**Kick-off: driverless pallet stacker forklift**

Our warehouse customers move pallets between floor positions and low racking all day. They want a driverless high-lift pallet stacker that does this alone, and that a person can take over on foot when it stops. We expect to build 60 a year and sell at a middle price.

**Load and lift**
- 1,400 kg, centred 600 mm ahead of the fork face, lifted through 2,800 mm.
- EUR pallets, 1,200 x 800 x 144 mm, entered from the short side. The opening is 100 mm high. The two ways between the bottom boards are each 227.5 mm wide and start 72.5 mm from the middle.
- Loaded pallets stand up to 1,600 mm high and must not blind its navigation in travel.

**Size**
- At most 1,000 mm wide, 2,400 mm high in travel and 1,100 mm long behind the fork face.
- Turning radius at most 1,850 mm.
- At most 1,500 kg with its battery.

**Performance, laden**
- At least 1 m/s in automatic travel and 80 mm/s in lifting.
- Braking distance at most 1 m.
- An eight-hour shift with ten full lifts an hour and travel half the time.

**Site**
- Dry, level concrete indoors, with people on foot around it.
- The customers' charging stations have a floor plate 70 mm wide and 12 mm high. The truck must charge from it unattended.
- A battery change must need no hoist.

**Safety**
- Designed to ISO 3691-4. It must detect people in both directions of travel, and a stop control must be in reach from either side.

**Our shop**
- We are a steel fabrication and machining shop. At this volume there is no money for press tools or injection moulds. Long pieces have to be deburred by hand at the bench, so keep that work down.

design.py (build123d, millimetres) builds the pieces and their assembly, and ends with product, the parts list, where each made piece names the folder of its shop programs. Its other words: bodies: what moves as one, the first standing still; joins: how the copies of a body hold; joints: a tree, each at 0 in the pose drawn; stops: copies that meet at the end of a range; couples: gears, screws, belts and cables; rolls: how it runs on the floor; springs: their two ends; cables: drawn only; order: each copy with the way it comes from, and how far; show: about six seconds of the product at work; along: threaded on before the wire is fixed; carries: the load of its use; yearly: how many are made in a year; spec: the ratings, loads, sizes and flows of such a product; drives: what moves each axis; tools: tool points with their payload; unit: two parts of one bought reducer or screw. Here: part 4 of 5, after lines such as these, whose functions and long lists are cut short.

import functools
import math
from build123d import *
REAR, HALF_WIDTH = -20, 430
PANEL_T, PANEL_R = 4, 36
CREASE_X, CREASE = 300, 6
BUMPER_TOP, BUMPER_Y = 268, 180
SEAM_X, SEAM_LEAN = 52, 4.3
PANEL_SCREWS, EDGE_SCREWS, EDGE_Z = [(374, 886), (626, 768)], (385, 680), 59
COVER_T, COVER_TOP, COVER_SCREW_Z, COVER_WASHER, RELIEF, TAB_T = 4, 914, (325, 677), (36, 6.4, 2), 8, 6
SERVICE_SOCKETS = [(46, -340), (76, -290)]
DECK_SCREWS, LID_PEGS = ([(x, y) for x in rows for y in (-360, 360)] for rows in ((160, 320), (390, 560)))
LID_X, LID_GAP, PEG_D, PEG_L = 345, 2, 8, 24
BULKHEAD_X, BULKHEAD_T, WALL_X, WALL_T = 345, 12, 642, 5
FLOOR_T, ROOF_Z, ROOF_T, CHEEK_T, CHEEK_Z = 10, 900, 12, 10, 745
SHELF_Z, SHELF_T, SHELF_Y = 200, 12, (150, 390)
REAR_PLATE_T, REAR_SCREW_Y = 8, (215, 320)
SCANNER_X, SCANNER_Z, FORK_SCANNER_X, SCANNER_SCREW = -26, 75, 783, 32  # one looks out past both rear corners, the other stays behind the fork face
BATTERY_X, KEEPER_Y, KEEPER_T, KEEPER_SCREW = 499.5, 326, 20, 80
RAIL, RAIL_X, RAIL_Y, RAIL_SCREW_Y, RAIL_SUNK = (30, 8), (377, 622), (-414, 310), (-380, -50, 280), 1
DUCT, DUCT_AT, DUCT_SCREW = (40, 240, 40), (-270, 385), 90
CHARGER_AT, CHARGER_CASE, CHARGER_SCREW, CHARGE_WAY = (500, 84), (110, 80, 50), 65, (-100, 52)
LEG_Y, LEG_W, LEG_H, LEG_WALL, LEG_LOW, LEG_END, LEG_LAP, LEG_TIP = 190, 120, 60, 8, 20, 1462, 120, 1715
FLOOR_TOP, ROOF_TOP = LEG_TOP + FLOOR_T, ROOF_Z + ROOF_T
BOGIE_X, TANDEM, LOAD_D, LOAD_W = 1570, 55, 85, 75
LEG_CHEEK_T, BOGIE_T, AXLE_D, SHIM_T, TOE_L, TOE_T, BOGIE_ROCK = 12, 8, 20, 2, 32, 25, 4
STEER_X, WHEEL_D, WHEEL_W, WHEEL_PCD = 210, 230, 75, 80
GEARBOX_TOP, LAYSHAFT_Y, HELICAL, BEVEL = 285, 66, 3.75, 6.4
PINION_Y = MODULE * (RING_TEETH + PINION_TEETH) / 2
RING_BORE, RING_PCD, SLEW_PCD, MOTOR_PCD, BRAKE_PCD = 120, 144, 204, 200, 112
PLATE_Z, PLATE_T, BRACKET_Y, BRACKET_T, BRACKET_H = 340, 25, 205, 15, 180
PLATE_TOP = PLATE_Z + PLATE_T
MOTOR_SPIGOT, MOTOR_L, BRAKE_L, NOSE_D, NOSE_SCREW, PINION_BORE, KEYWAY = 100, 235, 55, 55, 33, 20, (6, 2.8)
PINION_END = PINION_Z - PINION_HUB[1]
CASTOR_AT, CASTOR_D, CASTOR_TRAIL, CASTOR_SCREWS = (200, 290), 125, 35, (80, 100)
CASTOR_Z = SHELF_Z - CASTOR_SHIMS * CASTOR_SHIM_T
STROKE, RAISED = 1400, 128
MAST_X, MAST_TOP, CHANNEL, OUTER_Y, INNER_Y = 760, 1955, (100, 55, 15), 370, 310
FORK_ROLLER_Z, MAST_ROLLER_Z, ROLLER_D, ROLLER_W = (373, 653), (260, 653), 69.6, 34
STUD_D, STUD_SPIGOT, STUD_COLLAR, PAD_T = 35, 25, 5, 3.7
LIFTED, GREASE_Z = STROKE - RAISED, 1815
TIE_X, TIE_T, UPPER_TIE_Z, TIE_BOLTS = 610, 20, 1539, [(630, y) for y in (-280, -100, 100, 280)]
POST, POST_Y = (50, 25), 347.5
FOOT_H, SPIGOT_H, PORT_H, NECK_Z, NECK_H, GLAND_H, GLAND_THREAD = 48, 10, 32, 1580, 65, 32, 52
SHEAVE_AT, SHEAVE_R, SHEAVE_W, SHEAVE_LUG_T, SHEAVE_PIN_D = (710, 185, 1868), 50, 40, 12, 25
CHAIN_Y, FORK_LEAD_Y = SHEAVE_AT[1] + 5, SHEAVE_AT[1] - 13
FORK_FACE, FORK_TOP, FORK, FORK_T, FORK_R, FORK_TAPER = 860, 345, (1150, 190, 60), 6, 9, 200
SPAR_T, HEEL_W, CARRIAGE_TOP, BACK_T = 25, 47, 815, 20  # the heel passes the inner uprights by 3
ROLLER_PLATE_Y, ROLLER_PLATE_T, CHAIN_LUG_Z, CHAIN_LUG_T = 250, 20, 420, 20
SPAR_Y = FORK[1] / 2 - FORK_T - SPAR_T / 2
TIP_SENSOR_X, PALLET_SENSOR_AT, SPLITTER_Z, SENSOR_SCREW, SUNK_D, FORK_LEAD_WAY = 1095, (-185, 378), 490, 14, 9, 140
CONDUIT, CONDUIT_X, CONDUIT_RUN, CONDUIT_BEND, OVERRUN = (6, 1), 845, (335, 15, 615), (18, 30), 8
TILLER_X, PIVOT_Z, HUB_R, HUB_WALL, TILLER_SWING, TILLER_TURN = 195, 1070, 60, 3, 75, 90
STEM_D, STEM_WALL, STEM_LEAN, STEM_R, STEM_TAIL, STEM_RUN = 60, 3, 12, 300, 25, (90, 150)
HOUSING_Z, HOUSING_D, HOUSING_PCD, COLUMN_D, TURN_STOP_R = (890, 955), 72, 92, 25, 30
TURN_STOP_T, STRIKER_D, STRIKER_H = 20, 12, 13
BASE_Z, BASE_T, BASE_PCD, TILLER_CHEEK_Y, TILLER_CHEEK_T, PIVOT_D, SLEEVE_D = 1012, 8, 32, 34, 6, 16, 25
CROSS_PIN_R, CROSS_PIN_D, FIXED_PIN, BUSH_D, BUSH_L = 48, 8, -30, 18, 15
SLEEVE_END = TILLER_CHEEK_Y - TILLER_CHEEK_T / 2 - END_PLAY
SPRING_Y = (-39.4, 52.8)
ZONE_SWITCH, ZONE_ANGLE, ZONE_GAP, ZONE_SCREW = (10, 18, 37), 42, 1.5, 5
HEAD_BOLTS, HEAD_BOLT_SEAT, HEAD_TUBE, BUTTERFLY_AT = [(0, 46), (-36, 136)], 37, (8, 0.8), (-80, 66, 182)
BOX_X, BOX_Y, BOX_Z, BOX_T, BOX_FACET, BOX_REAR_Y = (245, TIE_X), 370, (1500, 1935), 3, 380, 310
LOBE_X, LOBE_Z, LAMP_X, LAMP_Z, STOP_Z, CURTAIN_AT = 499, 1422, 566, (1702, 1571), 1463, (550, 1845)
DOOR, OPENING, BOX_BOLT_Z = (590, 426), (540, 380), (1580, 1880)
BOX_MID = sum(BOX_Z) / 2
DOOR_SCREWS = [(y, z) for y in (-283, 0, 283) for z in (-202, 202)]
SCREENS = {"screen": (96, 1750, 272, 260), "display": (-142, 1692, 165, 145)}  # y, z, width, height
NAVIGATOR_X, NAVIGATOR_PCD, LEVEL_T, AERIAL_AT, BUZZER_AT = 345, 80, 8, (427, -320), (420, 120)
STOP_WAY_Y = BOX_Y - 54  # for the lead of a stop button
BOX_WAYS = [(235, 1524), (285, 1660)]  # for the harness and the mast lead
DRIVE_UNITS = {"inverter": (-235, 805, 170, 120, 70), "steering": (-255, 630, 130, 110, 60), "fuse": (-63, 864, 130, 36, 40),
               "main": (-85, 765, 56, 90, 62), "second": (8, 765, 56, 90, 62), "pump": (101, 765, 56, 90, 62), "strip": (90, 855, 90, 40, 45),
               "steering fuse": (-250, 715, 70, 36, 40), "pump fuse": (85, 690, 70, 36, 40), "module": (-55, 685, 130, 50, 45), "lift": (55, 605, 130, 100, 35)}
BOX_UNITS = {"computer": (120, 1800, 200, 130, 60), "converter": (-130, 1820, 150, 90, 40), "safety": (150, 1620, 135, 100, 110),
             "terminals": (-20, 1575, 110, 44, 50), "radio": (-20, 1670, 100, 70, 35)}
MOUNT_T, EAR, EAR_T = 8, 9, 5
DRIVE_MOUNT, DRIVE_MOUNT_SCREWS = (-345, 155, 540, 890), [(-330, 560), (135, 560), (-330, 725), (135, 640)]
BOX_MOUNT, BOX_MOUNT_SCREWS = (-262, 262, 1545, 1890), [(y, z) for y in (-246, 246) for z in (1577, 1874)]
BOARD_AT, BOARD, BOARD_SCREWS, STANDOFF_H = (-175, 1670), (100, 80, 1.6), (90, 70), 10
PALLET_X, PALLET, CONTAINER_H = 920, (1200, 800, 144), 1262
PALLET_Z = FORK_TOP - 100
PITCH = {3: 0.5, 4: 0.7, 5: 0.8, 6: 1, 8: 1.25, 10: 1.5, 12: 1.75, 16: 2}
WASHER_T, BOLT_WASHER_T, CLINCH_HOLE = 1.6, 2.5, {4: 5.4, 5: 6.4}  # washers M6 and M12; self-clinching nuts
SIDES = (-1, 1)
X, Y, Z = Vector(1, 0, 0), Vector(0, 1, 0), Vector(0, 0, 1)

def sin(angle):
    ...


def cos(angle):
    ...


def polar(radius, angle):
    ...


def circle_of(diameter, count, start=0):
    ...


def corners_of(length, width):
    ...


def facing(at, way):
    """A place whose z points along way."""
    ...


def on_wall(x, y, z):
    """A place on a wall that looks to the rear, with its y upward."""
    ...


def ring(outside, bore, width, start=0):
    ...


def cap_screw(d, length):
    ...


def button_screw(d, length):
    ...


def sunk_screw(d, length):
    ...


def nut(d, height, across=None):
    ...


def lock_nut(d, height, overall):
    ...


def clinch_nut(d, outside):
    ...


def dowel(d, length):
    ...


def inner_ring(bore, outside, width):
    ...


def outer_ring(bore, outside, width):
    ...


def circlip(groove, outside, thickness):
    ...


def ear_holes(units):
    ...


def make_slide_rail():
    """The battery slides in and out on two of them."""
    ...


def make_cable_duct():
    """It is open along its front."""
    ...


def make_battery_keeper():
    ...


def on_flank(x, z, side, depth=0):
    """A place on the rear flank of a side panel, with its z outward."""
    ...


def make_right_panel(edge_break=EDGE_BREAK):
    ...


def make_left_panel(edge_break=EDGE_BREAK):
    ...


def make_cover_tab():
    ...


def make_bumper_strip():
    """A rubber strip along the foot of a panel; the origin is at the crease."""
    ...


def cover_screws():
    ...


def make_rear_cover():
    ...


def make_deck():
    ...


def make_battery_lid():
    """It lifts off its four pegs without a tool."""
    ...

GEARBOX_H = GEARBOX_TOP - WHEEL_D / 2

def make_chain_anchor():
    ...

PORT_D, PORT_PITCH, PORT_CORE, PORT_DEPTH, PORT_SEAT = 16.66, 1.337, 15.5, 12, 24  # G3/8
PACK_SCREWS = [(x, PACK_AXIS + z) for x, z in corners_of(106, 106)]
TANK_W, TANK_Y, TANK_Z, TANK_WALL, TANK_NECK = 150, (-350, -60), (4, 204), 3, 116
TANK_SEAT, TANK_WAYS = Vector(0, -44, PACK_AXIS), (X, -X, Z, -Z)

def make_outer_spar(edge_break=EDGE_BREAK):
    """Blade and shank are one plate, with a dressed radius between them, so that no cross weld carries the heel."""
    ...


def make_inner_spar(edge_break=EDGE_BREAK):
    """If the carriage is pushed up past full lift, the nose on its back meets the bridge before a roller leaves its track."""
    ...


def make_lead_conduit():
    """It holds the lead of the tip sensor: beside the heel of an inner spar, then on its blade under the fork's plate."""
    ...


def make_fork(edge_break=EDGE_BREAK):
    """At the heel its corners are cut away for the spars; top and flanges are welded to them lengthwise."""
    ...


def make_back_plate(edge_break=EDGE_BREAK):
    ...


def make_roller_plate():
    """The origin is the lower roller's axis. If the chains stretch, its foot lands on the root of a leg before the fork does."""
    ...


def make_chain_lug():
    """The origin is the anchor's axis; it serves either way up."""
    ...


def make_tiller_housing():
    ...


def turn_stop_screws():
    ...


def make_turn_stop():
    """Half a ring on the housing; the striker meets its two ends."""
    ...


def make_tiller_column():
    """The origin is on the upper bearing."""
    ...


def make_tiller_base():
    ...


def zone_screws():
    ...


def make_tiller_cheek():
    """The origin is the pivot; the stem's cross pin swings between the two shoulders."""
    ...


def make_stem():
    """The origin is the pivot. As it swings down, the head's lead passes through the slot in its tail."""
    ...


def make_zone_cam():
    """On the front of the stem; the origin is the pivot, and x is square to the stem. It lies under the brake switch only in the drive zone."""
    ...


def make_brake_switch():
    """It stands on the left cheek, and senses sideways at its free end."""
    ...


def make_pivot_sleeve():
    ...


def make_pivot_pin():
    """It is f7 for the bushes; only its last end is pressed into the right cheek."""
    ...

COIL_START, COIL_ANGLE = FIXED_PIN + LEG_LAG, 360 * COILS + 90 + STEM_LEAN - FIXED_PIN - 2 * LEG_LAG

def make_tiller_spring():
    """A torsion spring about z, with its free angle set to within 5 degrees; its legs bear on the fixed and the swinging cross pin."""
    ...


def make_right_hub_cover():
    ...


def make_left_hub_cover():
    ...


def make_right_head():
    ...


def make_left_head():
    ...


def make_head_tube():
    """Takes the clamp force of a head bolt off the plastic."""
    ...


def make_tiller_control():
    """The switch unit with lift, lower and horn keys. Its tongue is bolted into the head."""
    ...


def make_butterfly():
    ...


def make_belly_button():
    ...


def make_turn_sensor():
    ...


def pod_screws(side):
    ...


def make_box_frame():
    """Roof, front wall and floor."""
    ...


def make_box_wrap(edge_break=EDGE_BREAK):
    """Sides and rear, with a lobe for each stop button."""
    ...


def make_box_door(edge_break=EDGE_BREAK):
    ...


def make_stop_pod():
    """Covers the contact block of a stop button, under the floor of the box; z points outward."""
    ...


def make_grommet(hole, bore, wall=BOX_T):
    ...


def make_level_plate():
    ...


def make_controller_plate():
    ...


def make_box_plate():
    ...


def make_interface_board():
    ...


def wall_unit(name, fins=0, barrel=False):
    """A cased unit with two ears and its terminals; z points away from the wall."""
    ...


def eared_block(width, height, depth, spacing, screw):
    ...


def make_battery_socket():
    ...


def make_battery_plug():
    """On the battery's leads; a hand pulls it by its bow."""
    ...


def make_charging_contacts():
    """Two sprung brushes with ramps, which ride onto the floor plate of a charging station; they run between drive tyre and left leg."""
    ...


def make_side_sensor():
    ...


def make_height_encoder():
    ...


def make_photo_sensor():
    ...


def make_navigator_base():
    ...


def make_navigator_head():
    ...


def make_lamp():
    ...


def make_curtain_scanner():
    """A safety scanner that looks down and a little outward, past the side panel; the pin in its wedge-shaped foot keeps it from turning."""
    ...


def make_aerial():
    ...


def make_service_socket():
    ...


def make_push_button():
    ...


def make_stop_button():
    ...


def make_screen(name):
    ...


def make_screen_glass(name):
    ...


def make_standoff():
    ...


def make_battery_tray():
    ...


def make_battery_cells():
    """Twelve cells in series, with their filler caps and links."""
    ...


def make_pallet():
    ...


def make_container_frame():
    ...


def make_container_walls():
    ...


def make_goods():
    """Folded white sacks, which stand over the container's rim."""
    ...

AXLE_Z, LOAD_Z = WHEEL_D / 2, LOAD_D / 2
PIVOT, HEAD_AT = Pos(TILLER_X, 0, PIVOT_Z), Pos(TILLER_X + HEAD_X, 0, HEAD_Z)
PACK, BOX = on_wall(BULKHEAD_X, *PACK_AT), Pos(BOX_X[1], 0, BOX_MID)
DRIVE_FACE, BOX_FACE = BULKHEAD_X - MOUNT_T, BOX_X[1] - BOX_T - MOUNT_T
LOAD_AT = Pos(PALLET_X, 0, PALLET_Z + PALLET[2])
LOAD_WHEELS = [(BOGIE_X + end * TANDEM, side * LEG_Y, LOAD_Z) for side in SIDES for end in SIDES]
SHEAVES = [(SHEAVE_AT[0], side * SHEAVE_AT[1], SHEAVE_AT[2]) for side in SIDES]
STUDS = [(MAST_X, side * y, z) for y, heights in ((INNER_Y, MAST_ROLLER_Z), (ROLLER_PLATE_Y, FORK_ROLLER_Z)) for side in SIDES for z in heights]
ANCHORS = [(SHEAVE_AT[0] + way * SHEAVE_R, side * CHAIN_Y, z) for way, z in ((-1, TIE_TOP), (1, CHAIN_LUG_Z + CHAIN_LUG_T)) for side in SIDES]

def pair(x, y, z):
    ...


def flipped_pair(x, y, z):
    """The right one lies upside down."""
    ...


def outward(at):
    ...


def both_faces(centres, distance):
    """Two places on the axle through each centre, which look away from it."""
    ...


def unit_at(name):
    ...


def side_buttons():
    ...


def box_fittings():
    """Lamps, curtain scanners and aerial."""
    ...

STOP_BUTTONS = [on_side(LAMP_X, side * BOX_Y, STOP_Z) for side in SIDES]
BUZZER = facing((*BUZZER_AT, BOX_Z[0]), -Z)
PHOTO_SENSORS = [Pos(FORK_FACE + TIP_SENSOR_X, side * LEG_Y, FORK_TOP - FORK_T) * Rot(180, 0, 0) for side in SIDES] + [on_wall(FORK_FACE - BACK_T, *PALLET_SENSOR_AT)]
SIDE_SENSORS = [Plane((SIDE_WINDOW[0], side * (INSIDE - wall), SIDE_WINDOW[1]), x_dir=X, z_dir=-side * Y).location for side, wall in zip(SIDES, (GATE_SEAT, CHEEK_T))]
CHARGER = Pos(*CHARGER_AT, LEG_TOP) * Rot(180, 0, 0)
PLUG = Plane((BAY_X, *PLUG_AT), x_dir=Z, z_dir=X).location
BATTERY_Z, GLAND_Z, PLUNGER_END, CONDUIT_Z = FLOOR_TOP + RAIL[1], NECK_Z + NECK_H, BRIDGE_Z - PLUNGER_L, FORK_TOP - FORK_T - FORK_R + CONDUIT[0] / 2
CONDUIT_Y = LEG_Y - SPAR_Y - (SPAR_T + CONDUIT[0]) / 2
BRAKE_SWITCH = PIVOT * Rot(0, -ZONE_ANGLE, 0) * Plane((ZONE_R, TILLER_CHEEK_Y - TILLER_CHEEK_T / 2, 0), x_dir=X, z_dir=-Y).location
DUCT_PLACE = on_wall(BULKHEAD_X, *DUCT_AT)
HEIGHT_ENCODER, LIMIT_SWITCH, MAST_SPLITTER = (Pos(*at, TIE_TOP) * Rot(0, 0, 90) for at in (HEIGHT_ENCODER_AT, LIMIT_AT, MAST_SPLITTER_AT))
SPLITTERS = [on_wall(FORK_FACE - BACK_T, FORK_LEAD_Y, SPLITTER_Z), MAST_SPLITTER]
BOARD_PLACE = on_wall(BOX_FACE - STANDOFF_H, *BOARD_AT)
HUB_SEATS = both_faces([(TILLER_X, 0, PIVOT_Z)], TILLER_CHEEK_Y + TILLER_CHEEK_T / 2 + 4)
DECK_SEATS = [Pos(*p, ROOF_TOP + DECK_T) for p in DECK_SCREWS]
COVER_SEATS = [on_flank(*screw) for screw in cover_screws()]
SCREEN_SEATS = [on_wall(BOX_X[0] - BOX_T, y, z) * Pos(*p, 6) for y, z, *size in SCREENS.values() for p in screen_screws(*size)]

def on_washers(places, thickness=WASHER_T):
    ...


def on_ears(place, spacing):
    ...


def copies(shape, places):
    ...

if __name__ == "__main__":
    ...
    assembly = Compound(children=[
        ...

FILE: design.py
        *copies(make_chain_anchor(), [Pos(at) for at in ANCHORS]),  # Chain anchor
        *copies(nut(16, 14.8), [Pos(at) * Pos(0, 0, z) for z in (0, -TIE_T - 14.8) for at in ANCHORS]),  # Anchor nut
        HEIGHT_ENCODER * make_height_encoder(),  # Height encoder-1
        LIMIT_SWITCH * eared_block(24, 30, 24, 40, 5),  # Limit switch-1
        *copies(cap_screw(5, 16), on_ears(HEIGHT_ENCODER, 84) + on_ears(LIMIT_SWITCH, 40)),  # Mast sensor screw

        Pos(FORK_FACE, 0, FORK_TOP) * make_back_plate(),  # Back plate-1
        *copies(make_outer_spar(), pair(FORK_FACE, LEG_Y + SPAR_Y, FORK_TOP)),  # Outer spar
        *copies(make_inner_spar(), pair(FORK_FACE, LEG_Y - SPAR_Y, FORK_TOP)),  # Inner spar
        *copies(make_lead_conduit(), flipped_pair(CONDUIT_X, CONDUIT_Y, CONDUIT_Z)),  # Lead conduit
        *copies(make_fork(), pair(FORK_FACE, LEG_Y, FORK_TOP)),  # Fork
        *copies(make_roller_plate(), pair(MAST_X, ROLLER_PLATE_Y - ROLLER_PLATE_T / 2, FORK_ROLLER_Z[0])),  # Roller plate
        *copies(make_chain_lug(), flipped_pair(SHEAVE_AT[0] + SHEAVE_R, CHAIN_Y, CHAIN_LUG_Z + CHAIN_LUG_T / 2)),  # Chain lug
        *copies(make_photo_sensor(), PHOTO_SENSORS),  # Photo sensor
        *copies(sunk_screw(4, 12), [at * facing((k * SENSOR_SCREW, 0, -FORK_T), -Z) for at in PHOTO_SENSORS[:2] for k in SIDES]),  # Tip sensor screw
        *copies(sunk_screw(4, 30), [PHOTO_SENSORS[2] * facing((k * SENSOR_SCREW, 0, -BACK_T), -Z) for k in SIDES]),  # Pallet sensor screw
        *copies(eared_block(36, 50, 25, 52, 5), SPLITTERS),  # Sensor splitter
        *copies(cap_screw(5, 16), [place for at in SPLITTERS for place in on_ears(at, 52)]),  # Splitter screw

        Pos(TILLER_X, 0, ROOF_TOP) * make_tiller_housing(),  # Tiller housing-1
        *copies(cap_screw(6, 20), [Pos(TILLER_X + x, y, ROOF_TOP + 10) for x, y in circle_of(HOUSING_PCD, 4, 45)]),  # Housing screw
        *copies(inner_ring(25, 47, 12), [Pos(TILLER_X, 0, z) for z in (HOUSING_Z[0], HOUSING_Z[1] - 12)]),  # Column bearing inner
        *copies(outer_ring(25, 47, 12), [Pos(TILLER_X, 0, z) for z in (HOUSING_Z[0], HOUSING_Z[1] - 12)]),  # Column bearing outer
        Pos(TILLER_X, 0, HOUSING_Z[1]) * make_tiller_column(),  # Tiller column-1
        Pos(TILLER_X, 0, HOUSING_Z[0] - 1.25) * circlip(23.9, 31, 1.2),  # Column circlip-1
        Pos(TILLER_X, 0, HOUSING_Z[1]) * make_turn_stop(),  # Turn stop-1
        *copies(button_screw(6, 30), [Pos(TILLER_X + x, y, HOUSING_Z[1] + TURN_STOP_T) for x, y in turn_stop_screws()]),  # Turn stop screw
        facing((TILLER_X + 8, 0, HOUSING_Z[1] + STRIKER_H), X) * dowel(STRIKER_D, 30),  # Striker-1
        Pos(TILLER_X, 0, HOUSING_Z[0]) * make_turn_sensor(),  # Turn sensor-1
        Pos(TILLER_X, 0, HOUSING_Z[0] - 25) * ring(33, COLUMN_D, 20),  # Turn sensor hub-1
        *copies(cap_screw(4, 16), [facing((TILLER_X + x, y, HOUSING_Z[0] - 8), -Z) for x, y in circle_of(2 * TURN_STOP_R, 2, 90)]),  # Turn sensor screw
        Pos(TILLER_X, 0, BASE_Z) * make_tiller_base(),  # Tiller base-1
        *copies(cap_screw(6, 20), [Pos(TILLER_X + x, y, BASE_Z + BASE_T) for x, y in circle_of(BASE_PCD, 4, 45)]),  # Base screw
        *copies(make_tiller_cheek(), pair(TILLER_X, TILLER_CHEEK_Y, PIVOT_Z)),  # Tiller cheek
        PIVOT * make_stem(),  # Stem-1
        PIVOT * Rot(0, -STEM_LEAN, 0) * make_zone_cam(),  # Zone cam-1
        BRAKE_SWITCH * make_brake_switch(),  # Brake switch-1
        *copies(cap_screw(3, 12), [PIVOT * facing((x, TILLER_CHEEK_Y + TILLER_CHEEK_T / 2, z), Y) for x, z in zone_screws()]),  # Brake switch screw
        PIVOT * Rot(90, 0, 0) * make_pivot_sleeve(),  # Pivot sleeve-1
        *copies(ring(BUSH_D, PIVOT_D + 0.04, BUSH_L), both_faces([(TILLER_X, 0, PIVOT_Z)], SLEEVE_END - BUSH_L)),  # Pivot bush
        PIVOT * Rot(90, 0, 0) * make_pivot_pin(),  # Pivot pin-1
        *copies(dowel(CROSS_PIN_D, 110), [PIVOT * facing((x, -55, z), Y) for x, z in (polar(CROSS_PIN_R, a) for a in (90 + STEM_LEAN, FIXED_PIN))]),  # Cross pin
        *copies(make_tiller_spring(), [PIVOT * Plane((0, y, 0), x_dir=(cos(COIL_START), 0, sin(COIL_START)), z_dir=-Y).location for y in SPRING_Y]),  # Tiller spring
        PIVOT * make_right_hub_cover(),  # Right hub cover-1
        PIVOT * make_left_hub_cover(),  # Left hub cover-1
        *copies(ring(12, 6.4, WASHER_T), HUB_SEATS),  # Hub cover washer
        *copies(button_screw(6, 16), on_washers(HUB_SEATS)),  # Hub cover screw
        HEAD_AT * make_right_head(),  # Right head-1
        HEAD_AT * make_left_head(),  # Left head-1
        HEAD_AT * make_tiller_control(),  # Tiller control-1
        HEAD_AT * make_belly_button(),  # Belly button-1
        *copies(make_butterfly(), [HEAD_AT * Plane((BUTTERFLY_AT[0], side * BUTTERFLY_AT[1], BUTTERFLY_AT[2]), x_dir=(1, 0, 1), z_dir=side * Y).location for side in SIDES]),  # Butterfly
        *copies(make_head_tube(), [HEAD_AT * facing((x, -HEAD_BOLT_SEAT, z), Y) for x, z in HEAD_BOLTS]),  # Head tube
        *copies(cap_screw(6, 80), [HEAD_AT * facing((x, -HEAD_BOLT_SEAT, z), -Y) for x, z in HEAD_BOLTS]),  # Head bolt
        *copies(nut(6, 5.2), [HEAD_AT * Plane((x, HEAD_BOLT_SEAT, z), x_dir=X, z_dir=Y).location for x, z in HEAD_BOLTS]),  # Head nut

        on_wall(BULKHEAD_X, sum(DRIVE_MOUNT[:2]) / 2, sum(DRIVE_MOUNT[2:]) / 2) * make_controller_plate(),  # Controller plate-1
        *copies(cap_screw(8, 20), [on_wall(DRIVE_FACE, *p) for p in DRIVE_MOUNT_SCREWS]),  # Controller plate screw
        unit_at("inverter") * wall_unit("inverter"),  # Traction inverter-1
        unit_at("steering") * wall_unit("steering"),  # Steering controller-1
        unit_at("lift") * wall_unit("lift"),  # Lift controller-1
        unit_at("fuse") * wall_unit("fuse"),  # Main fuse-1
        unit_at("steering fuse") * wall_unit("steering fuse"),  # Steering fuse-1
        unit_at("pump fuse") * wall_unit("pump fuse"),  # Pump fuse-1
        unit_at("main") * wall_unit("main", barrel=True),  # Main contactor-1
        unit_at("second") * wall_unit("second", barrel=True),  # Safety contactor-1
        unit_at("pump") * wall_unit("pump", barrel=True),  # Pump contactor-1
        unit_at("strip") * wall_unit("strip"),  # Terminal strip-1
        unit_at("module") * wall_unit("module"),  # Safety module-1
        *copies(cap_screw(5, 12), [on_wall(DRIVE_FACE - EAR_T, *p) for p in ear_holes(DRIVE_UNITS)]),  # Controller screw
        DUCT_PLACE * make_cable_duct(),  # Cable duct-1
        *copies(cap_screw(5, 12), [DUCT_PLACE * Pos(0, side * DUCT_SCREW, 2) for side in SIDES]),  # Duct screw
        PLUG * make_battery_socket(),  # Battery socket-1
        PLUG * make_battery_plug(),  # Battery plug-1
        *copies(cap_screw(5, 16), on_ears(PLUG, 72)),  # Plug screw
        CHARGER * make_charging_contacts(),  # Charging contacts-1
        *copies(cap_screw(6, 12), on_ears(CHARGER, 2 * CHARGER_SCREW)),  # Contact screw
        *copies(make_side_sensor(), SIDE_SENSORS),  # Side sensor
        *copies(cap_screw(5, 12), [place for at in SIDE_SENSORS for place in on_ears(at, 108)]),  # Side sensor screw
        *copies(make_slide_rail(), [Pos(x, 0, FLOOR_TOP) for x in RAIL_X]),  # Slide rail
        *copies(sunk_screw(5, 16), [Pos(x, y, BATTERY_Z - RAIL_SUNK) for x in RAIL_X for y in RAIL_SCREW_Y]),  # Rail screw
        Pos(BATTERY_X, 0, BATTERY_Z) * make_battery_tray(),  # Battery tray-1
        Pos(BATTERY_X, 0, BATTERY_Z) * make_battery_cells(),  # Battery cells-1
        *copies(make_battery_keeper(), pair(BATTERY_X, KEEPER_Y, FLOOR_TOP)),  # Battery keeper
        *copies(cap_screw(10, 30), [Pos(BATTERY_X + k * KEEPER_SCREW, side * KEEPER_Y, FLOOR_TOP + KEEPER_T) for side in SIDES for k in SIDES]),  # Keeper bolt

        BOX * make_box_frame(),  # Box frame-1
        BOX * make_box_wrap(),  # Box wrap-1
        *copies(make_grommet(24, 16), [on_wall(BOX_X[1], *way) for way in BOX_WAYS]),  # Grommet
        *copies(make_grommet(12, 6), [facing((LAMP_X, side * STOP_WAY_Y, BOX_Z[0] + BOX_T), -Z) for side in SIDES]),  # Small grommet
        *copies(cap_screw(8, 16), [on_wall(BOX_X[1] - BOX_T, side * POST_Y, z) for side in SIDES for z in BOX_BOLT_Z]),  # Box bolt
        on_wall(BOX_FACE + MOUNT_T, 0, BOX_MID) * make_box_plate(),  # Box plate-1
        *copies(cap_screw(6, 20), [on_wall(BOX_FACE, *p) for p in BOX_MOUNT_SCREWS]),  # Box plate screw
        *copies(lock_nut(6, 5.2, 7), [facing((BOX_X[1], *p), X) for p in BOX_MOUNT_SCREWS]),  # Box plate nut
        unit_at("computer") * wall_unit("computer", fins=8),  # Navigation computer-1
        unit_at("converter") * wall_unit("converter", fins=5),  # Converter-1
        unit_at("safety") * wall_unit("safety"),  # Safety controller-1
        unit_at("terminals") * wall_unit("terminals"),  # Box terminals-1
        unit_at("radio") * wall_unit("radio"),  # Radio-1
        *copies(cap_screw(5, 12), [on_wall(BOX_FACE - EAR_T, *p) for p in ear_holes(BOX_UNITS)]),  # Box unit screw
        BOARD_PLACE * make_interface_board(),  # Interface board-1
        *copies(make_standoff(), [BOARD_PLACE * Pos(*p, -STANDOFF_H) for p in corners_of(*BOARD_SCREWS)]),  # Standoff
        *copies(cap_screw(3, 6), [BOARD_PLACE * Pos(*p, BOARD[2]) for p in corners_of(*BOARD_SCREWS)]),  # Board screw
        on_wall(BOX_X[0], 0, BOX_MID) * make_box_door(),  # Box door-1
        *copies(clinch_nut(5, 8.7), [facing((BOX_X[0] + BOX_T, y, BOX_MID + z), X) for y, z in DOOR_SCREWS]),  # Door nut
        *copies(button_screw(5, 10), [on_wall(BOX_X[0] - BOX_T, y, BOX_MID + z) for y, z in DOOR_SCREWS]),  # Door screw
        on_wall(BOX_X[0] - BOX_T, *SCREENS["screen"][:2]) * make_screen("screen"),  # Screen-1
        on_wall(BOX_X[0] - BOX_T, *SCREENS["screen"][:2]) * make_screen_glass("screen"),  # Screen glass-1
        on_wall(BOX_X[0] - BOX_T, *SCREENS["display"][:2]) * make_screen("display"),  # Display-1
        on_wall(BOX_X[0] - BOX_T, *SCREENS["display"][:2]) * make_screen_glass("display"),  # Display glass-1
        *copies(button_screw(4, 16), SCREEN_SEATS),  # Screen screw
        *copies(lock_nut(4, 3.2, 5), [at * facing((0, 0, -6 - BOX_T), -Z) for at in SCREEN_SEATS]),  # Screen nut
        Pos(NAVIGATOR_X, 0, BOX_Z[1]) * make_level_plate(),  # Level plate-1
        Pos(NAVIGATOR_X, 0, BOX_Z[1] + LEVEL_T) * make_navigator_base(),  # Navigation scanner-1
        Pos(NAVIGATOR_X, 0, BOX_Z[1] + LEVEL_T) * make_navigator_head(),  # Navigation head-1
        *copies(cap_screw(5, 20), [facing((NAVIGATOR_X + x, y, BOX_Z[1] - BOX_T), -Z) for x, y in circle_of(NAVIGATOR_PCD, 3)]),  # Navigator screw
        *copies(make_lamp(), box_fittings()[:2]),  # Amber lamp
        *copies(make_lamp(), box_fittings()[2:4]),  # Red lamp
        *copies(make_curtain_scanner(), box_fittings()[4:6]),  # Curtain scanner
        box_fittings()[6] * make_aerial(),  # Aerial-1
        *copies(nut(12, 6), [at * Pos(0, 0, -BOX_T - 6) for at in box_fittings()]),  # Fitting nut
        *copies(ring(64, 22.2, 2), STOP_BUTTONS),  # Stop collar
        *copies(make_stop_button(), [at * Pos(0, 0, 2) for at in STOP_BUTTONS]),  # Stop button
        *copies(make_stop_pod(), [at * Pos(0, 0, -BOX_T) for at in STOP_BUTTONS]),  # Stop pod
        *copies(clinch_nut(4, 7.9), [Pos(*p, BOX_Z[0] + BOX_T) for side in SIDES for p in pod_screws(side)]),  # Pod nut
        *copies(cap_screw(4, 10), [facing((*p, BOX_Z[0] - 4), -Z) for side in SIDES for p in pod_screws(side)]),  # Pod screw
        BUZZER * make_push_button(),  # Buzzer-1
        *copies(nut(22, 6, 27), [at * Pos(0, 0, -BOX_T - 6) for at in (*STOP_BUTTONS, BUZZER)] + [at * Pos(0, 0, -PANEL_T - 6) for at in side_buttons()]),  # Button nut

        Pos(TILLER_X, 0, ROOF_TOP) * make_deck(),  # Deck-1
        *copies(ring(12, 6.4, WASHER_T), DECK_SEATS),  # Deck washer
        *copies(button_screw(6, 12), on_washers(DECK_SEATS)),  # Deck screw
        *copies(dowel(PEG_D, PEG_L), [Pos(*p, ROOF_Z) for p in LID_PEGS]),  # Lid peg
        Pos(TILLER_X, 0, ROOF_TOP) * make_battery_lid(),  # Battery lid-1
        Pos(CREASE_X, -HALF_WIDTH, 0) * make_right_panel(),  # Right panel-1
        Pos(CREASE_X, HALF_WIDTH, 0) * make_left_panel(),  # Left panel-1
        *copies(make_cover_tab(), [on_flank(x, z, side, PANEL_T) * Rot(0, 0, 90 + side * 90) for x, z, side in cover_screws()]),  # Cover tab
        side_buttons()[0] * make_push_button(),  # Key switch-1
        side_buttons()[1] * make_push_button(),  # Reset button-1
        *copies(make_push_button(), side_buttons()[2:]),  # Lit button
        *copies(button_screw(6, 12), [outward((x, side * HALF_WIDTH, z)) for side in SIDES for x, z in PANEL_SCREWS]),  # Panel screw
        *copies(button_screw(6, 25), [on_wall(REAR, side * y, SHELF_Z + SHELF_T / 2) for side in SIDES for y in REAR_SCREW_Y]),  # Bumper screw
        *copies(make_bumper_strip(), [Pos(CREASE_X, -HALF_WIDTH, EDGE_Z), Pos(CREASE_X, HALF_WIDTH, EDGE_Z) * Rot(180, 0, 0)]),  # Bumper strip
        *copies(button_screw(6, 16), [outward((x, side * (HALF_WIDTH + 3), EDGE_Z)) for side in SIDES for x in EDGE_SCREWS]),  # Edge screw
        Pos(SEAM_X, 0, BUMPER_TOP) * make_rear_cover(),  # Rear cover-1
        *copies(ring(*COVER_WASHER), COVER_SEATS),  # Cover washer
        *copies(button_screw(6, 12), on_washers(COVER_SEATS, COVER_WASHER[2])),  # Cover screw
        *copies(make_service_socket(), [Pos(*at, COVER_TOP) for at in SERVICE_SOCKETS]),  # Service socket
        *copies(nut(12, 6), [Pos(*at, COVER_TOP - COVER_T - 6) for at in SERVICE_SOCKETS]),  # Socket nut

        Pos(PALLET_X, 0, PALLET_Z) * make_pallet(),  # Pallet-1
        LOAD_AT * make_container_frame(),  # Container frame-1
        LOAD_AT * make_container_walls(),  # Container walls-1
        LOAD_AT * make_goods(),  # Goods-1
    ])


# ---------------------------------------------------------------- the product

YELLOW, BLACK = "#f5d916 paint", "#26272b paint"
DARK, GREY, BRIGHT = "#2c2d31 plastic", "#aeb2ba plastic", "zinc steel"
S355, S235, C45, ALLOY = "structural steel S355", "mild steel S235", "steel C45", "alloy steel 42CrMo4"
GEARBOX_UNIT = "swivelling helical-bevel drive gearbox 24:1, 330 N m"
MOTOR_UNIT = "AC traction motor 24 V 1.5 kW, 2400 rpm, 6 N m rated, 15 N m peak"
STEERING_UNIT = "steering motor 24 V 0.4 kW 3000 rpm with planetary gearbox 50:1 and encoder"
PACK_UNIT = "hydraulic power pack 24 V 2.2 kW, 7.5 l/min, 150 bar, 8 l tank"
CASTOR_UNIT = "sprung swivel castor 125 x 40, 300 kg, travel 10, preload 600 N, 150 N/mm"
PLUG_UNIT = "battery connector 24 V 350 A, 600 A for a minute, with pull handle"
CONTROL_UNIT = "CAN tiller switch unit 24 V with butterfly throttle and belly button"


def made(material, finish, *names, **more):
    return {name: {"folder": name.lower().replace(" ", "_"), "material": material, "finish": finish, **more} for name in names}


def standard(designation, *names):
    return {name: {"bought": designation} for name in names}


def bought(what, finish, grams, material="steel", **more):
    return {"bought": what, "finish": finish, "grams": grams, "material": material, **more}


def thread(d, start, end, male=False, pitch=None):
    return {"male": male, "d": d, "pitch": pitch or PITCH[d], "from": list(start), "to": list(end)}


def tapped(d, places, start, end):
    return [thread(d, (*p, start), (*p, end)) for p in places]


def some(name, *numbers):
    return [f"{name}-{n}" for n in numbers]


def all_of(name, count=1):
    return some(name, *range(1, count + 1))


def one_each(*names):
    return [f"{name}-1" for name in names]


def joined(how, host, *guests):
    return [[guest, host, how] for guest in guests]


def put(names, way=None, travel=None):
    names = [names] if isinstance(names, str) else names
    return {"put": names, "from": list(way), "travel": travel} if way else {"put": names}


def bring(names, *moves):
    """A step whose way in has several straight moves, counted from the place outward."""
    return {"put": [names] if isinstance(names, str) else names, "path": [list(move) for move in moves]}


def from_sides(name, travel, count=2, way=1):
    """Steps for the right and the left half of the copies, each from its own side."""
    half = count // 2
    return [put(some(name, *range(1 + k * half, 1 + (k + 1) * half)), Y * side * way, travel) for k, side in enumerate(SIDES)]


def group(name, way, travel, *steps):
    return [{"group": name, "steps": list(steps)}, put("@" + name, way, travel)]


def hinge(name, on, at, axis, **more):
    return {"name": name, "type": "hinge", "on": on, "moves": name, "at": list(at), "axis": list(axis), **more}


STUD_THREAD = [thread(12, (0, 0, 0), (0, 0, -16), True)]
BUTTON_THREAD = [thread(22, (0, 0, 0), (0, 0, -16), True, 1.5)]
HANDS = list(zip((1, 2), ("right", "left"), SIDES))

# Screws are grade 10.9, and go in with threadlocker unless they have a lock nut.
pieces = {
    **made(S355, YELLOW, "Bulkhead", "Floor plate", "Front wall", "Roof plate", "Cheek", "Side wall", "Gate lug", "Battery gate", "Sill", "Outrigger", "Castor shelf", "Shelf gusset",
           "Bumper strut", "Leg root", "Leg", "Leg cheek", "Toe", "Back plate", "Outer spar", "Inner spar", "Fork", "Roller plate", "Chain lug"),
    **made(S355, BLACK, "Rear plate", "Scanner shelf", "Scanner brow", "Bogie plate", "Battery keeper", "Drive plate", "Drive back", "Drive gusset", "Outer upright", "Inner upright",
           "Mast foot", "Lower tie", "Upper tie", "Tie beam", "Post", "Tie gusset", "Bridge", "Bridge beam", "Bridge gusset", "Cross member", "Sheave lug",
           "Barrel", "Cylinder foot", "Tiller base", "Tiller cheek", "Turn stop", "Level plate", "Scanner fender"),
    **made(S355, BLACK, "Cylinder neck", threads=[thread(GLAND_THREAD, (0, 0, NECK_H), (0, 0, NECK_H - 18), pitch=1.5)]),
    **made("cast iron", BLACK, "Gland", threads=[thread(GLAND_THREAD, (0, 0, -4.15), (0, 0, -18), True, 1.5)]),

    **made("phosphor bronze", "bronze", "Thrust pad", "Plunger guide"),
    **made(S355, "steel", "Roller stud"),
    **made("stainless steel 304", "steel", "Head tube"),
    **made(S235, YELLOW, "Right panel", "Left panel", "Cover tab", "Stem", "Zone cam", "Pivot sleeve", "Lead conduit"),
    **made(S235, BRIGHT, "Castor shim", "Foot shim"),
    **made(S235, BLACK, "Box frame", "Box wrap", "Box door"),
    **made(C45, BRIGHT, "Load axle", "Bogie pin", "Sheave", "Sheave pin", "Pivot pin"),
    **made(C45, "blackened steel", "Tiller column"),
    **made(ALLOY, "steel", "Ring gear", "Pinion"),
    **made("hardened shaft steel", "chrome", "Plunger"),
    **made("spring steel", "steel", "Tiller spring"),
    **made("aluminium 6061-T6", "aluminium", "Tiller housing", "Controller plate", "Box plate"),
    **made("ABS", DARK, "Rear cover"),
    **made("ABS", "#45484e plastic", "Deck", "Battery lid"),
    **made("acetal (POM)", DARK, "Slide rail"),
    **made("PETG", "#37393e plastic", "Right head", "Left head"),
    **made("PA12", "#37393e plastic", "Right hub cover", "Left hub cover", "Stop pod"),
    **made("PC", "clear", "Mast guard"),
    **made("FR4", "green", "Interface board"),
    **standard("ISO4762 M3x6", "Board screw"), **standard("ISO4762 M3x12", "Brake switch screw"), **standard("ISO4762 M4x10", "Pod screw"), **standard("ISO4762 M4x12", "Encoder screw"),
    **standard("ISO4762 M4x16", "Turn sensor screw"), **standard("ISO10642 M4x30", "Pallet sensor screw"), **standard("ISO10642 M5x16", "Rail screw"),
    **standard("ISO4762 M5x12", "Controller screw", "Side sensor screw", "Box unit screw", "Duct screw", "Clip screw"),
    **standard("ISO4762 M5x16", "Mast sensor screw", "Splitter screw", "Plug screw"), **standard("ISO4762 M5x20", "Scanner screw", "Navigator screw"),
    **standard("ISO4762 M5x6", "Bleed screw"), **standard("ISO4762 M6x12", "Contact screw"), **standard("ISO4762 M6x20", "Pinion screw"),
    **standard("ISO4762 M6x20", "Housing screw", "Base screw", "Box plate screw", "Pack screw"),
    **standard("ISO4762 M6x25", "Gearhead screw"), **standard("ISO4762 M6x50", "Tee screw"), **standard("ISO4762 M6x70", "Brake screw"), **standard("ISO4762 M6x80", "Head bolt"),
    **standard("ISO4762 M8x16", "Box bolt"), **standard("ISO4762 M8x20", "Controller plate screw"), **standard("ISO4762 M8x30", "Motor bolt"),
    **standard("ISO4762 M8x55", "Ring bolt"), **standard("ISO4762 M10x20", "Cylinder bolt"), **standard("ISO4762 M10x25", "Pack bolt"), **standard("ISO4762 M10x35", "Castor bolt"),
    **standard("ISO4762 M10x30", "Keeper bolt"), **standard("ISO4762 M10x40", "Slewing bolt"), **standard("ISO4762 M12x25", "Wheel bolt", "Guide screw"),
    **standard("ISO4762 M12x30", "Plunger bolt", "Bracket bolt"), **standard("ISO4762 M12x35", "Mast bolt"), **standard("ISO4762 M12x50", "Tie bolt"),
    **standard("ISO7089 M12", "Bracket washer"), **standard("ISO10642 M12x25", "Gate screw"),
    **standard("ISO7380 M4x16", "Screen screw"), **standard("ISO7380 M5x10", "Door screw"), **standard("ISO7380 M6x30", "Turn stop screw"), **standard("ISO7380 M8x10", "Grease plug"),
    **standard("CLINCH M4", "Pod nut"), **standard("CLINCH M5", "Door nut"), **standard("ISO10511 M4", "Screen nut"), **standard("ISO7040 M6", "Box plate nut"),
    **standard("ISO7089 M6", "Guard washer", "Hub cover washer", "Deck washer"), **standard("ISO4026 M6x25", "Bogie pin screw"), **standard("ORING 45x2", "Gland seal"),
    **standard("ISO7380 M6x12", "Deck screw", "Panel screw", "Cover screw"), **standard("ISO7380 M6x16", "Guard screw", "Hub cover screw", "Edge screw"),
    **standard("ISO7380 M10x25", "Rear plate screw"), **standard("ISO7380 M6x25", "Bumper screw"), **standard("ISO10642 M4x12", "Tip sensor screw"),
    **standard("ISO4032 M6", "Head nut"), **standard("ISO4032 M16", "Anchor nut"), **standard("ISO4035 M12", "Fitting nut", "Socket nut"),
    **standard("ISO2338 12x30", "Striker"), **standard("ISO2338 8x110", "Cross pin"), **standard("ISO2338 8x24", "Lid peg", "Mast dowel"), **standard("ISO2338 10x40", "Slewing dowel"),
    **standard("BEARING 6204", "Wheel bearing inner", "Wheel bearing outer"), **standard("BEARING 6005", "Column bearing inner", "Column bearing outer"),
    "Sheave bearing inner": bought("ball bearing 6305-2RS", "steel", 70),
    "Sheave bearing outer": bought("ball bearing 6305-2RS", "steel", 160),
    "Roller inner ring": bought("sealed mast roller bearing 35 x 69.6 x 34", "steel", 200),
    "Roller": bought("sealed mast roller bearing 35 x 69.6 x 34", "steel", 540),
    "Pad shim": bought("pack of shims 16 x 42, 2 thick in steps of 0.25", "steel", 18),
    "Tie shim": bought("pack of slotted machinery shims 35 x 35 for M12, 6 thick in steps of 0.1", "steel", 44, "stainless steel 304"),
    "Tie washer": bought("heavy washer DIN 6340 13 x 35 x 5", "blackened steel", 32),
    "Barrel band": bought("stainless band clip 12 x 0.8 with buckle", "steel", 15, "stainless steel 304", flexible=True),
    "Pivot bush": bought("wrapped plain bush ISO 3547 16 x 18 x 15, PTFE lined", "bronze", 6),
    "Grommet": bought("cable grommet 16 for a 24 hole", "black rubber", 3, "rubber EPDM"),
    "Small grommet": bought("cable grommet 6 for a 12 hole", "black rubber", 1, "rubber EPDM"),
    "Plate grommet": bought("cable grommet 16 for a 24 hole in 12 plate", "black rubber", 5, "rubber EPDM"),
    "Bulkhead grommet": bought("cable grommet 28 for a 36 hole in 12 plate", "black rubber", 9, "rubber EPDM"),
    "Wall grommet": bought("cable grommet 28 for a 36 hole in 5 plate", "black rubber", 7, "rubber EPDM"),
    "Edge trim": bought("edge protector strip for 12 plate, 280 long", "black rubber", 15, "rubber EPDM"),
    "Bleed washer": bought("sealing washer DIN 7603 A 5 x 9", "copper", 0.35, "copper"),
    "Wheel shim": bought("support washer DIN 988 S20 x 28 x 2", "steel", 5),
    "Wheel spacer": bought("bearing distance tube 20 x 26 x 47", "steel", 79),
    "Sheave shim": bought("support washer DIN 988 S25 x 35 x 2", "steel", 7),
    "Sheave spacer": bought("distance ring 25 x 35 x 6", "steel", 22),
    "Service socket": bought("M12 service socket with cap, 24 V", "#1b1c20 plastic", 20, "PA6", threads=STUD_THREAD),
    "Pinion washer": bought("shaft end washer 6.4 x 28 x 6", BRIGHT, 27),
    "Cover washer": bought("panel washer 6.4 x 36 x 2, black", BLACK, 15),
    "Cable duct": bought("wiring duct 40 x 40, 240 long", GREY, 90, "PVC"),
    "Harness clip": bought("lined P-clip 11 x 12", BRIGHT, 8),
    "Sheave circlip": bought("circlip DIN 471 25 x 1.2", "blackened steel", 3, "spring steel", flexible=True),
    "Column circlip": bought("circlip DIN 471 25 x 1.2", "blackened steel", 3, "spring steel", flexible=True),
    "Load wheel": bought("load wheel 85 x 75, polyurethane on a steel hub, 650 kg", "#6b5a4c plastic", 1250),
    "Castor plate": bought(CASTOR_UNIT, BRIGHT, 1600),
    "Castor fork": bought(CASTOR_UNIT, BRIGHT, 1700),
    "Castor wheel": bought(CASTOR_UNIT, "#6b5a4c plastic", 1400),
    "Gearbox case": bought(GEARBOX_UNIT, "#55585c paint", 17000, "cast iron", threads=tapped(8, circle_of(RING_PCD, 6), GEARBOX_H, GEARBOX_H - 15)),
    "Gearbox input": bought(GEARBOX_UNIT, "steel", 300),
    "Gearbox layshaft": bought(GEARBOX_UNIT, "steel", 1450),
    "Gearbox hub": bought(GEARBOX_UNIT, "steel", 2900, threads=tapped(12, circle_of(WHEEL_PCD, 6), -14, 0)),
    "Hub seal": bought(GEARBOX_UNIT, "black rubber", 25, "rubber NBR"),
    "Outer hub bearing": bought(GEARBOX_UNIT, "steel", 230),  # taper roller bearing 32007
    "Inner hub bearing": bought(GEARBOX_UNIT, "steel", 150),  # taper roller bearing 30205
    "Layshaft bearing": bought(GEARBOX_UNIT, "steel", 70),
    "Input bearing": bought(GEARBOX_UNIT, "steel", 80),
    "Wheel centre": bought("drive wheel 230 x 75, polyurethane on iron", "#55585c paint", 4700, "cast iron"),
    "Drive tyre": bought("drive wheel 230 x 75, polyurethane on iron", "#8a6a3c plastic", 1200, "polyurethane"),
    "Slewing inner ring": bought("four-point slewing bearing 120 x 230 x 35 with dowel holes", "steel", 2700),
    "Slewing outer ring": bought("four-point slewing bearing 120 x 230 x 35 with dowel holes", "steel", 4300, threads=tapped(10, circle_of(SLEW_PCD, 6), 35, 17)),
    "Motor housing": bought(MOTOR_UNIT, "aluminium", 4700, "aluminium", threads=tapped(6, circle_of(BRAKE_PCD, 3), MOTOR_L, MOTOR_L - 17)),
    "Motor stator": bought(MOTOR_UNIT, "copper", 11000),
    "Motor rotor": bought(MOTOR_UNIT, "steel", 7200),
    "Motor bearing": bought(MOTOR_UNIT, "steel", 130),  # 6205-2RS
    "Brake": bought("spring-applied brake 24 V 30 W 16 N m", BRIGHT, 3400, threads=tapped(4, circle_of(76, 2, 90), BRAKE_L, BRAKE_L - 10)),
    "Brake disc": bought("spring-applied brake 24 V 30 W 16 N m", "#4a4038 plastic", 300),
    "Wheel encoder": bought("two-channel safety encoder 24 V, hollow shaft 12", DARK, 250, "aluminium"),
    "Wheel encoder hub": bought("two-channel safety encoder 24 V, hollow shaft 12", "steel", 40),
    "Steering motor": bought(STEERING_UNIT, BLACK, 4600),
    "Steering rotor": bought(STEERING_UNIT, "steel", 900),
    "Steering output": bought(STEERING_UNIT, "steel", 1380, threads=tapped(6, [(0, 0)], PINION_END - PLATE_TOP + 0.5, PINION_END - PLATE_TOP + 16)),
    "Angle encoder": bought("absolute multi-turn encoder 24 V on a bearing block", "aluminium", 900, "aluminium"),
    "Angle encoder shaft": bought("absolute multi-turn encoder 24 V on a bearing block", "steel", 460, threads=tapped(6, [(0, 0)], PINION_END - PLATE_TOP + 0.5, PINION_END - PLATE_TOP + 16)),
    "Pump and valves": bought(PACK_UNIT, "aluminium", 5000, "aluminium", threads=[thread(6, (x, 35, z), (x, 15, z)) for x, z in PACK_SCREWS]
                              + [thread(6, *(TANK_SEAT + way * (TANK_NECK / 2 - depth) for depth in (0, 20))) for way in TANK_WAYS]),
    "Pump motor": bought(PACK_UNIT, BLACK, 10500),
    "Oil tank": bought(PACK_UNIT, "#e6e2d2 plastic", 7000, "HDPE"),  # with its oil
    "Hose tee": bought("hydraulic tee block G3/8, 250 bar", BRIGHT, 650),
    "Burst valve": bought("hose burst valve G3/8", BRIGHT, 70, threads=[thread(PORT_D, (0, 0, 0), (0, 0, -11), True, PORT_PITCH)]),
    "Rod seal": bought("rod seal 40 x 50 x 10", "#2f62b5 plastic", 8, "rubber NBR"),
    "Wiper": bought("wiper seal 40 x 50 x 9", "black rubber", 10, "rubber NBR"),
    "Chain anchor": bought("leaf chain anchor M16 for BL534", BRIGHT, 210, threads=[thread(16, (0, 0, 30), (0, 0, -50), True)]),
    "Height encoder": bought("absolute draw-wire encoder 24 V, 2 m", "#2f62b5 plastic", 600, "aluminium"),
    "Limit switch": bought("inductive limit switch 24 V, range 10", "#e07a1e plastic", 60, "PBT"),
    "Photo sensor": bought("photoelectric sensor 24 V", DARK, 40, "zinc", threads=tapped(4, [(side * SENSOR_SCREW, 0) for side in SIDES], 0, 12)),
    "Sensor splitter": bought("three-way sensor splitter 24 V", DARK, 70, "PBT"),
    "Side sensor": bought("side clearance sensor 24 V", "#1b1c20 plastic", 160, "PC"),
    "Safety scanner": bought("safety laser scanner 24 V 6 W, 270 degrees", DARK, 900, "aluminium", threads=tapped(5, [(0, side * SCANNER_SCREW) for side in SIDES], 0, 14)),
    "Scanner hood": bought("safety laser scanner 24 V 6 W, 270 degrees", "#111114 plastic", 100, "PC"),
    "Turn sensor": bought("hollow-shaft angle sensor 24 V, two channels", DARK, 70, "PBT"),
    "Turn sensor hub": bought("hollow-shaft angle sensor 24 V, two channels", "brass", 40, "brass"),
    "Tiller control": bought(CONTROL_UNIT, GREY, 450, "PA6"),
    "Belly button": bought(CONTROL_UNIT, "#e0452c plastic", 40, "PA6"),
    "Butterfly": bought(CONTROL_UNIT, "#1b1c20 plastic", 20, "PA6"),
    "Traction inverter": bought("AC traction inverter 24 V 250 A with safe torque off", DARK, 1700, "aluminium"),
    "Steering controller": bought("steering controller 24 V 70 A with safe torque off", DARK, 900, "aluminium"),
    "Lift controller": bought("DC pump motor controller 24 V 200 A with CAN and a 2 A proportional valve driver", DARK, 800, "aluminium"),
    "Brake switch": bought("inductive safety switch 24 V, two channels, range 3", "#e07a1e plastic", 25, "zinc", threads=tapped(3, [(0, side * ZONE_SCREW) for side in SIDES], 0, 8)),
    "Main fuse": bought("fuse holder with bus bar and strip fuses of 355 A, 100 A and 20 A", "#b58a4a plastic", 320, "bakelite"),
    "Pump fuse": bought("strip fuse 160 A in its holder", "#b58a4a plastic", 130, "bakelite"),
    "Steering fuse": bought("strip fuse 80 A in its holder", "#b58a4a plastic", 120, "bakelite"),
    "Main contactor": bought("contactor 24 V 400 A with mirror contact", GREY, 900),
    "Safety contactor": bought("contactor 24 V 400 A with mirror contact", GREY, 900),
    "Safety module": bought("two-channel safety input and output module 24 V 5 W with speed monitor", "#f5d916 plastic", 350, "PC"),
    "Pump contactor": bought("pump contactor 24 V 200 A", GREY, 650),
    "Terminal strip": bought("plug-in terminal strip 24 V with 10 A fuses", GREY, 200, "PA6"),
    "Battery socket": bought(PLUG_UNIT, "#c0281e plastic", 300, "PC"),
    "Battery plug": bought(PLUG_UNIT, "#c0281e plastic", 400, "PC"),
    "Charging contacts": bought("two-pole charging collector 24 V 80 A with fuse and blocking diode, brush travel 15", DARK, 900, "PA6"),
    "Battery tray": bought("lead-acid traction battery 24 V 375 Ah", "#55585c paint", 40000),
    "Battery cells": bought("lead-acid traction battery 24 V 375 Ah", DARK, 250000, "PP"),
    "Navigation computer": bought("fanless navigation computer 24 V 30 W", "aluminium", 1700, "aluminium"),
    "Converter": bought("isolated DC/DC converter 24 V to 24 V 200 W", "aluminium", 650, "aluminium"),
    "Safety controller": bought("two-channel safety controller 24 V 5 W", "#f5d916 plastic", 700, "PC"),
    "Box terminals": bought("terminal blocks 24 V on a 35 mm rail", GREY, 300, "PA6"),
    "Radio": bought("WLAN client 24 V 4 W", "#2f62b5 plastic", 280, "aluminium"),
    "Standoff": bought("hexagon standoff M3 x 10", "brass", 2, "brass", threads=[thread(3, (0, 0, 0), (0, 0, -6), True), thread(3, (0, 0, STANDOFF_H), (0, 0, STANDOFF_H - 7))]),
    "Screen": bought("touch screen 24 V 15 W", DARK, 1900, "aluminium"),
    "Screen glass": bought("touch screen 24 V 15 W", "#d9606a plastic", 300, "glass"),
    "Display": bought("status display 24 V 4 W", DARK, 500, "ABS"),
    "Display glass": bought("status display 24 V 4 W", "#dff0f7 plastic", 80, "glass"),
    "Navigation scanner": bought("navigation laser scanner 24 V 10 W, 360 degrees", "#39506b paint", 900, "aluminium", threads=tapped(5, circle_of(NAVIGATOR_PCD, 3), 0, 12)),
    "Navigation head": bought("navigation laser scanner 24 V 10 W, 360 degrees", "#4b6584 plastic", 300, "PC"),
    "Amber lamp": bought("LED lamp 24 V 2 W, amber", "#f5a93c plastic", 60, "PC", threads=STUD_THREAD),
    "Red lamp": bought("LED lamp 24 V 2 W, red", "#b83a55 plastic", 60, "PC", threads=STUD_THREAD),
    "Curtain scanner": bought("safety laser scanner 24 V 6 W, 270 degrees, on a 5 degree wedge foot with pin and hollow M12 stud", "#566179 plastic", 1300, "aluminium", threads=STUD_THREAD),
    "Aerial": bought("WLAN whip aerial", DARK, 70, "ABS", threads=STUD_THREAD),
    "Stop collar": bought("emergency stop collar 64", "#f5d916 plastic", 6, "PC"),
    "Stop button": bought("emergency stop button 22 mm, two break contacts 24 V", "#d8342a plastic", 60, "PA6", threads=BUTTON_THREAD),
    "Buzzer": bought("panel buzzer 22 mm 24 V 0.5 W", DARK, 30, "PA6", threads=BUTTON_THREAD),
    "Key switch": bought("key switch 22 mm 24 V", "#1b1c20 plastic", 50, "zinc", threads=BUTTON_THREAD),
    "Reset button": bought("push button 22 mm 24 V, red", "#6e1f1c plastic", 30, "PA6", threads=BUTTON_THREAD),
    "Lit button": bought("lit push button 22 mm 24 V, yellow", "#e2c40c plastic", 30, "PA6", threads=BUTTON_THREAD),
    "Button nut": bought("panel nut M22 x 1.5", DARK, 3, "PA6", threads=[thread(22, (0, 0, 0), (0, 0, 6), pitch=1.5)]),
    "Bumper strip": bought("rubber bumper strip 26 x 8 on a steel core", "#5a5a58 plastic", 400),
    "Pallet": bought("EUR pallet 1200 x 800", "#f1ecb4 paint", 25000, "pine", prop=True),
    "Container frame": bought("pallet container 1200 x 800 x 1260", "#2b2a2e paint", 25000, prop=True),
    "Container walls": bought("pallet container 1200 x 800 x 1260", "#c6ccd8 paint", 20000, "aluminium", prop=True),
    "Goods": bought("bale of white sacks", "#f2eeee plastic", 60000, "PP", prop=True),
}

bodies = {
    "frame": ["Bulkhead-1"],
    "steering": one_each("Gearbox case", "Hub seal", "Outer hub bearing", "Inner hub bearing", "Input bearing", "Ring gear", "Slewing inner ring")
    + all_of("Layshaft bearing", 2) + all_of("Ring bolt", 6),
    "traction": one_each("Gearbox hub", "Wheel centre", "Drive tyre") + all_of("Wheel bolt", 6),
    "layshaft": one_each("Gearbox layshaft"),
    "traction rotor": one_each("Motor rotor", "Gearbox input", "Brake disc", "Wheel encoder hub"),
    "steering pinion": one_each("Steering output", "Pinion", "Pinion washer", "Pinion screw"),
    "steering rotor": one_each("Steering rotor"),
    "encoder pinion": ["Angle encoder shaft-1", "Pinion-2", "Pinion washer-2", "Pinion screw-2"],
    "mast": one_each("Bridge", "Bridge beam", "Cross member") + all_of("Sheave lug", 4) + all_of("Sheave bearing inner", 4) + all_of("Sheave shim", 4)
    + [copy for name in ("Inner upright", "Bridge gusset", "Plunger", "Plunger bolt", "Plunger guide", "Guide screw", "Sheave pin", "Sheave spacer", "Sheave circlip") for copy in all_of(name, 2)]
    + [copy for name in ("Roller stud", "Roller inner ring", "Pad shim", "Thrust pad") for copy in all_of(name, 4)],
    "forks": one_each("Back plate", "Sensor splitter", "Pallet", "Container frame", "Container walls", "Goods") + all_of("Photo sensor", 3) + all_of("Tip sensor screw", 4)
    + [copy for name in ("Outer spar", "Inner spar", "Lead conduit", "Fork", "Roller plate", "Chain lug", "Pallet sensor screw", "Splitter screw") for copy in all_of(name, 2)]
    + [copy for name in ("Roller stud", "Roller inner ring", "Pad shim", "Thrust pad") for copy in some(name, 5, 6, 7, 8)] + some("Chain anchor", 3, 4) + some("Anchor nut", 3, 4, 7, 8),
    "tiller turn": one_each("Tiller column", "Column circlip", "Striker", "Turn sensor hub", "Tiller base", "Pivot pin", "Right hub cover", "Left hub cover", "Brake switch") + ["Cross pin-2"]
    + [copy for name in ("Column bearing inner", "Tiller cheek", "Tiller spring", "Hub cover washer", "Hub cover screw", "Brake switch screw") for copy in all_of(name, 2)] + all_of("Base screw", 4),
    "tiller swing": one_each("Stem", "Zone cam", "Pivot sleeve", "Cross pin", "Right head", "Left head", "Tiller control", "Belly button")
    + [copy for name in ("Pivot bush", "Butterfly", "Head tube", "Head bolt", "Head nut") for copy in all_of(name, 2)],
    **{f"roller {n}": some("Roller", n) for n in range(1, 9)},
    **{f"load wheel {n}": some("Load wheel", n) + some("Wheel bearing outer", 2 * n - 1, 2 * n) for n in range(1, 5)},
}
joints = [
    hinge("steering", "frame", (STEER_X, 0, PLATE_Z - 18), Z, range=[-90, 90]),
    hinge("traction", "steering", (STEER_X, 0, AXLE_Z), Y),
    hinge("layshaft", "steering", (STEER_X, LAYSHAFT_Y, AXLE_Z + 100), Z),
    hinge("traction rotor", "steering", (STEER_X, 0, GEARBOX_TOP), Z),
    hinge("steering pinion", "frame", (STEER_X, -PINION_Y, PLATE_Z), Z),
    hinge("steering rotor", "frame", (STEER_X, -PINION_Y, PLATE_TOP + 150), Z),
    hinge("encoder pinion", "frame", (STEER_X, PINION_Y, PLATE_Z), Z),
    {"name": "mast", "type": "slide", "on": "frame", "moves": "mast", "at": [MAST_X, 0, MAST_ROLLER_Z[1]], "axis": list(Z), "range": [-RAISED, LIFTED]},
    {"name": "forks", "type": "slide", "on": "mast", "moves": "forks", "at": [MAST_X, 0, FORK_ROLLER_Z[0]], "axis": list(Z), "range": [-RAISED, LIFTED + OVERRUN]},
    hinge("tiller turn", "frame", (TILLER_X, 0, ROOF_TOP), Z, range=[-TILLER_TURN, TILLER_TURN]),
    hinge("tiller swing", "tiller turn", (TILLER_X, 0, PIVOT_Z), -Y, range=[0, TILLER_SWING]),
    *(hinge(f"roller {n}", "mast" if n < 5 else "forks", (outward(at) * Pos(0, 0, STUD_COLLAR + ROLLER_W / 2)).position, Y) for n, at in enumerate(STUDS, 1)),
]
for n, hand, side in HANDS:
    bodies |= {f"{hand} castor": some("Castor fork", n), f"{hand} castor wheel": some("Castor wheel", n),
               f"{hand} sheave": some("Sheave", n) + some("Sheave bearing outer", 2 * n - 1, 2 * n),
               f"{hand} bogie": [copy for name in ("Bogie plate", "Load axle", "Wheel spacer") for copy in some(name, 2 * n - 1, 2 * n)]
               + [copy for name in ("Wheel bearing inner", "Wheel shim") for copy in some(name, *range(4 * n - 3, 4 * n + 1))]}
    joints += [hinge(f"{hand} castor", "frame", (CASTOR_AT[0], side * CASTOR_AT[1], CASTOR_Z - 27), Z),
               hinge(f"{hand} castor wheel", f"{hand} castor", (CASTOR_AT[0] - CASTOR_TRAIL, side * CASTOR_AT[1], CASTOR_D / 2), Y),
               hinge(f"{hand} sheave", "mast", SHEAVES[n - 1], Y),
               hinge(f"{hand} bogie", "frame", (BOGIE_X, side * LEG_Y, LOAD_Z), Y, range=[-BOGIE_ROCK, BOGIE_ROCK]),
               *(hinge(f"load wheel {k}", f"{hand} bogie", LOAD_WHEELS[k - 1], Y) for k in (2 * n - 1, 2 * n))]

joins = [
    *joined("weld", "Bulkhead-1", "Floor plate-1", "Roof plate-1"), *joined("weld", "Front wall-1", "Floor plate-1", "Roof plate-1"),
    *joined("weld", "Cheek-1", "Bulkhead-1", "Front wall-1", "Roof plate-1"), *joined("weld", "Side wall-1", "Bulkhead-1", "Front wall-1", "Roof plate-1", "Floor plate-1"),
    *joined("snap", "Box frame-1", *all_of("Grommet", 2), *all_of("Small grommet", 2)),
    *joined("weld", "Bulkhead-1", *some("Gate lug", 1, 2)), *joined("weld", "Front wall-1", *some("Gate lug", 3, 4)), *joined("weld", "Cheek-1", "Gate lug-5"),
    *joined("snap", "Bulkhead-1", *all_of("Bulkhead grommet", 3), "Edge trim-1"), *joined("snap", "Front wall-1", "Wall grommet-1"),
    *joined("snap", "Roof plate-1", "Plate grommet-1"), *joined("press", "Box wrap-1", *all_of("Door nut", 6)), *joined("press", "Box frame-1", *all_of("Pod nut", 4)),
    *joined("press", "Motor rotor-1", "Wheel encoder hub-1"), *joined("press", "Tiller column-1", "Turn sensor hub-1"),
    *joined("weld", "Rear plate-1", "Scanner shelf-1", "Scanner brow-1"), *joined("weld", "Drive plate-1", "Drive back-1"), *joined("weld", "Box frame-1", "Box wrap-1"),
    *joined("press", "Tiller housing-1", *all_of("Column bearing outer", 2)),
    *joined("press", "Roof plate-1", *all_of("Lid peg", 4)), *joined("press", "Drive plate-1", *all_of("Slewing dowel", 2)), *joined("press", "Tiller cheek-1", "Pivot pin-1"),
    *joined("weld", "Upper tie-1", "Tie beam-1"), *joined("weld", "Bridge-1", "Bridge beam-1"), *joined("press", "Floor plate-1", *all_of("Mast dowel", 2)),
    *joined("press", "Steering output-1", "Pinion-1"),
    *joined("press", "Tiller column-1", "Striker-1", *all_of("Column bearing inner", 2)), *joined("snap", "Tiller column-1", "Column circlip-1"),
    *joined("weld", "Stem-1", "Pivot sleeve-1", "Zone cam-1"), *joined("press", "Stem-1", "Cross pin-1"), *joined("press", "Pivot sleeve-1", *all_of("Pivot bush", 2)),
    *joined("press", "Motor rotor-1", "Brake disc-1"),
    *joined("rests", "Roof plate-1", "Battery lid-1"), *joined("rests", "Pallet-1", "Container frame-1"), *joined("rests", "Container frame-1", "Goods-1"),
    *(join for n in range(1, 9) for join in joined("press", f"Roller stud-{n}", f"Roller inner ring-{n}", f"Thrust pad-{n}")),
    *(join for n in range(1, 5) for join in joined("press", f"Load axle-{n}", f"Bogie plate-{1 if n < 3 else 3}")),
    *(join for n in range(1, 5) for join in joined("press", f"Load wheel-{n}", *some("Wheel bearing outer", 2 * n - 1, 2 * n))),
]
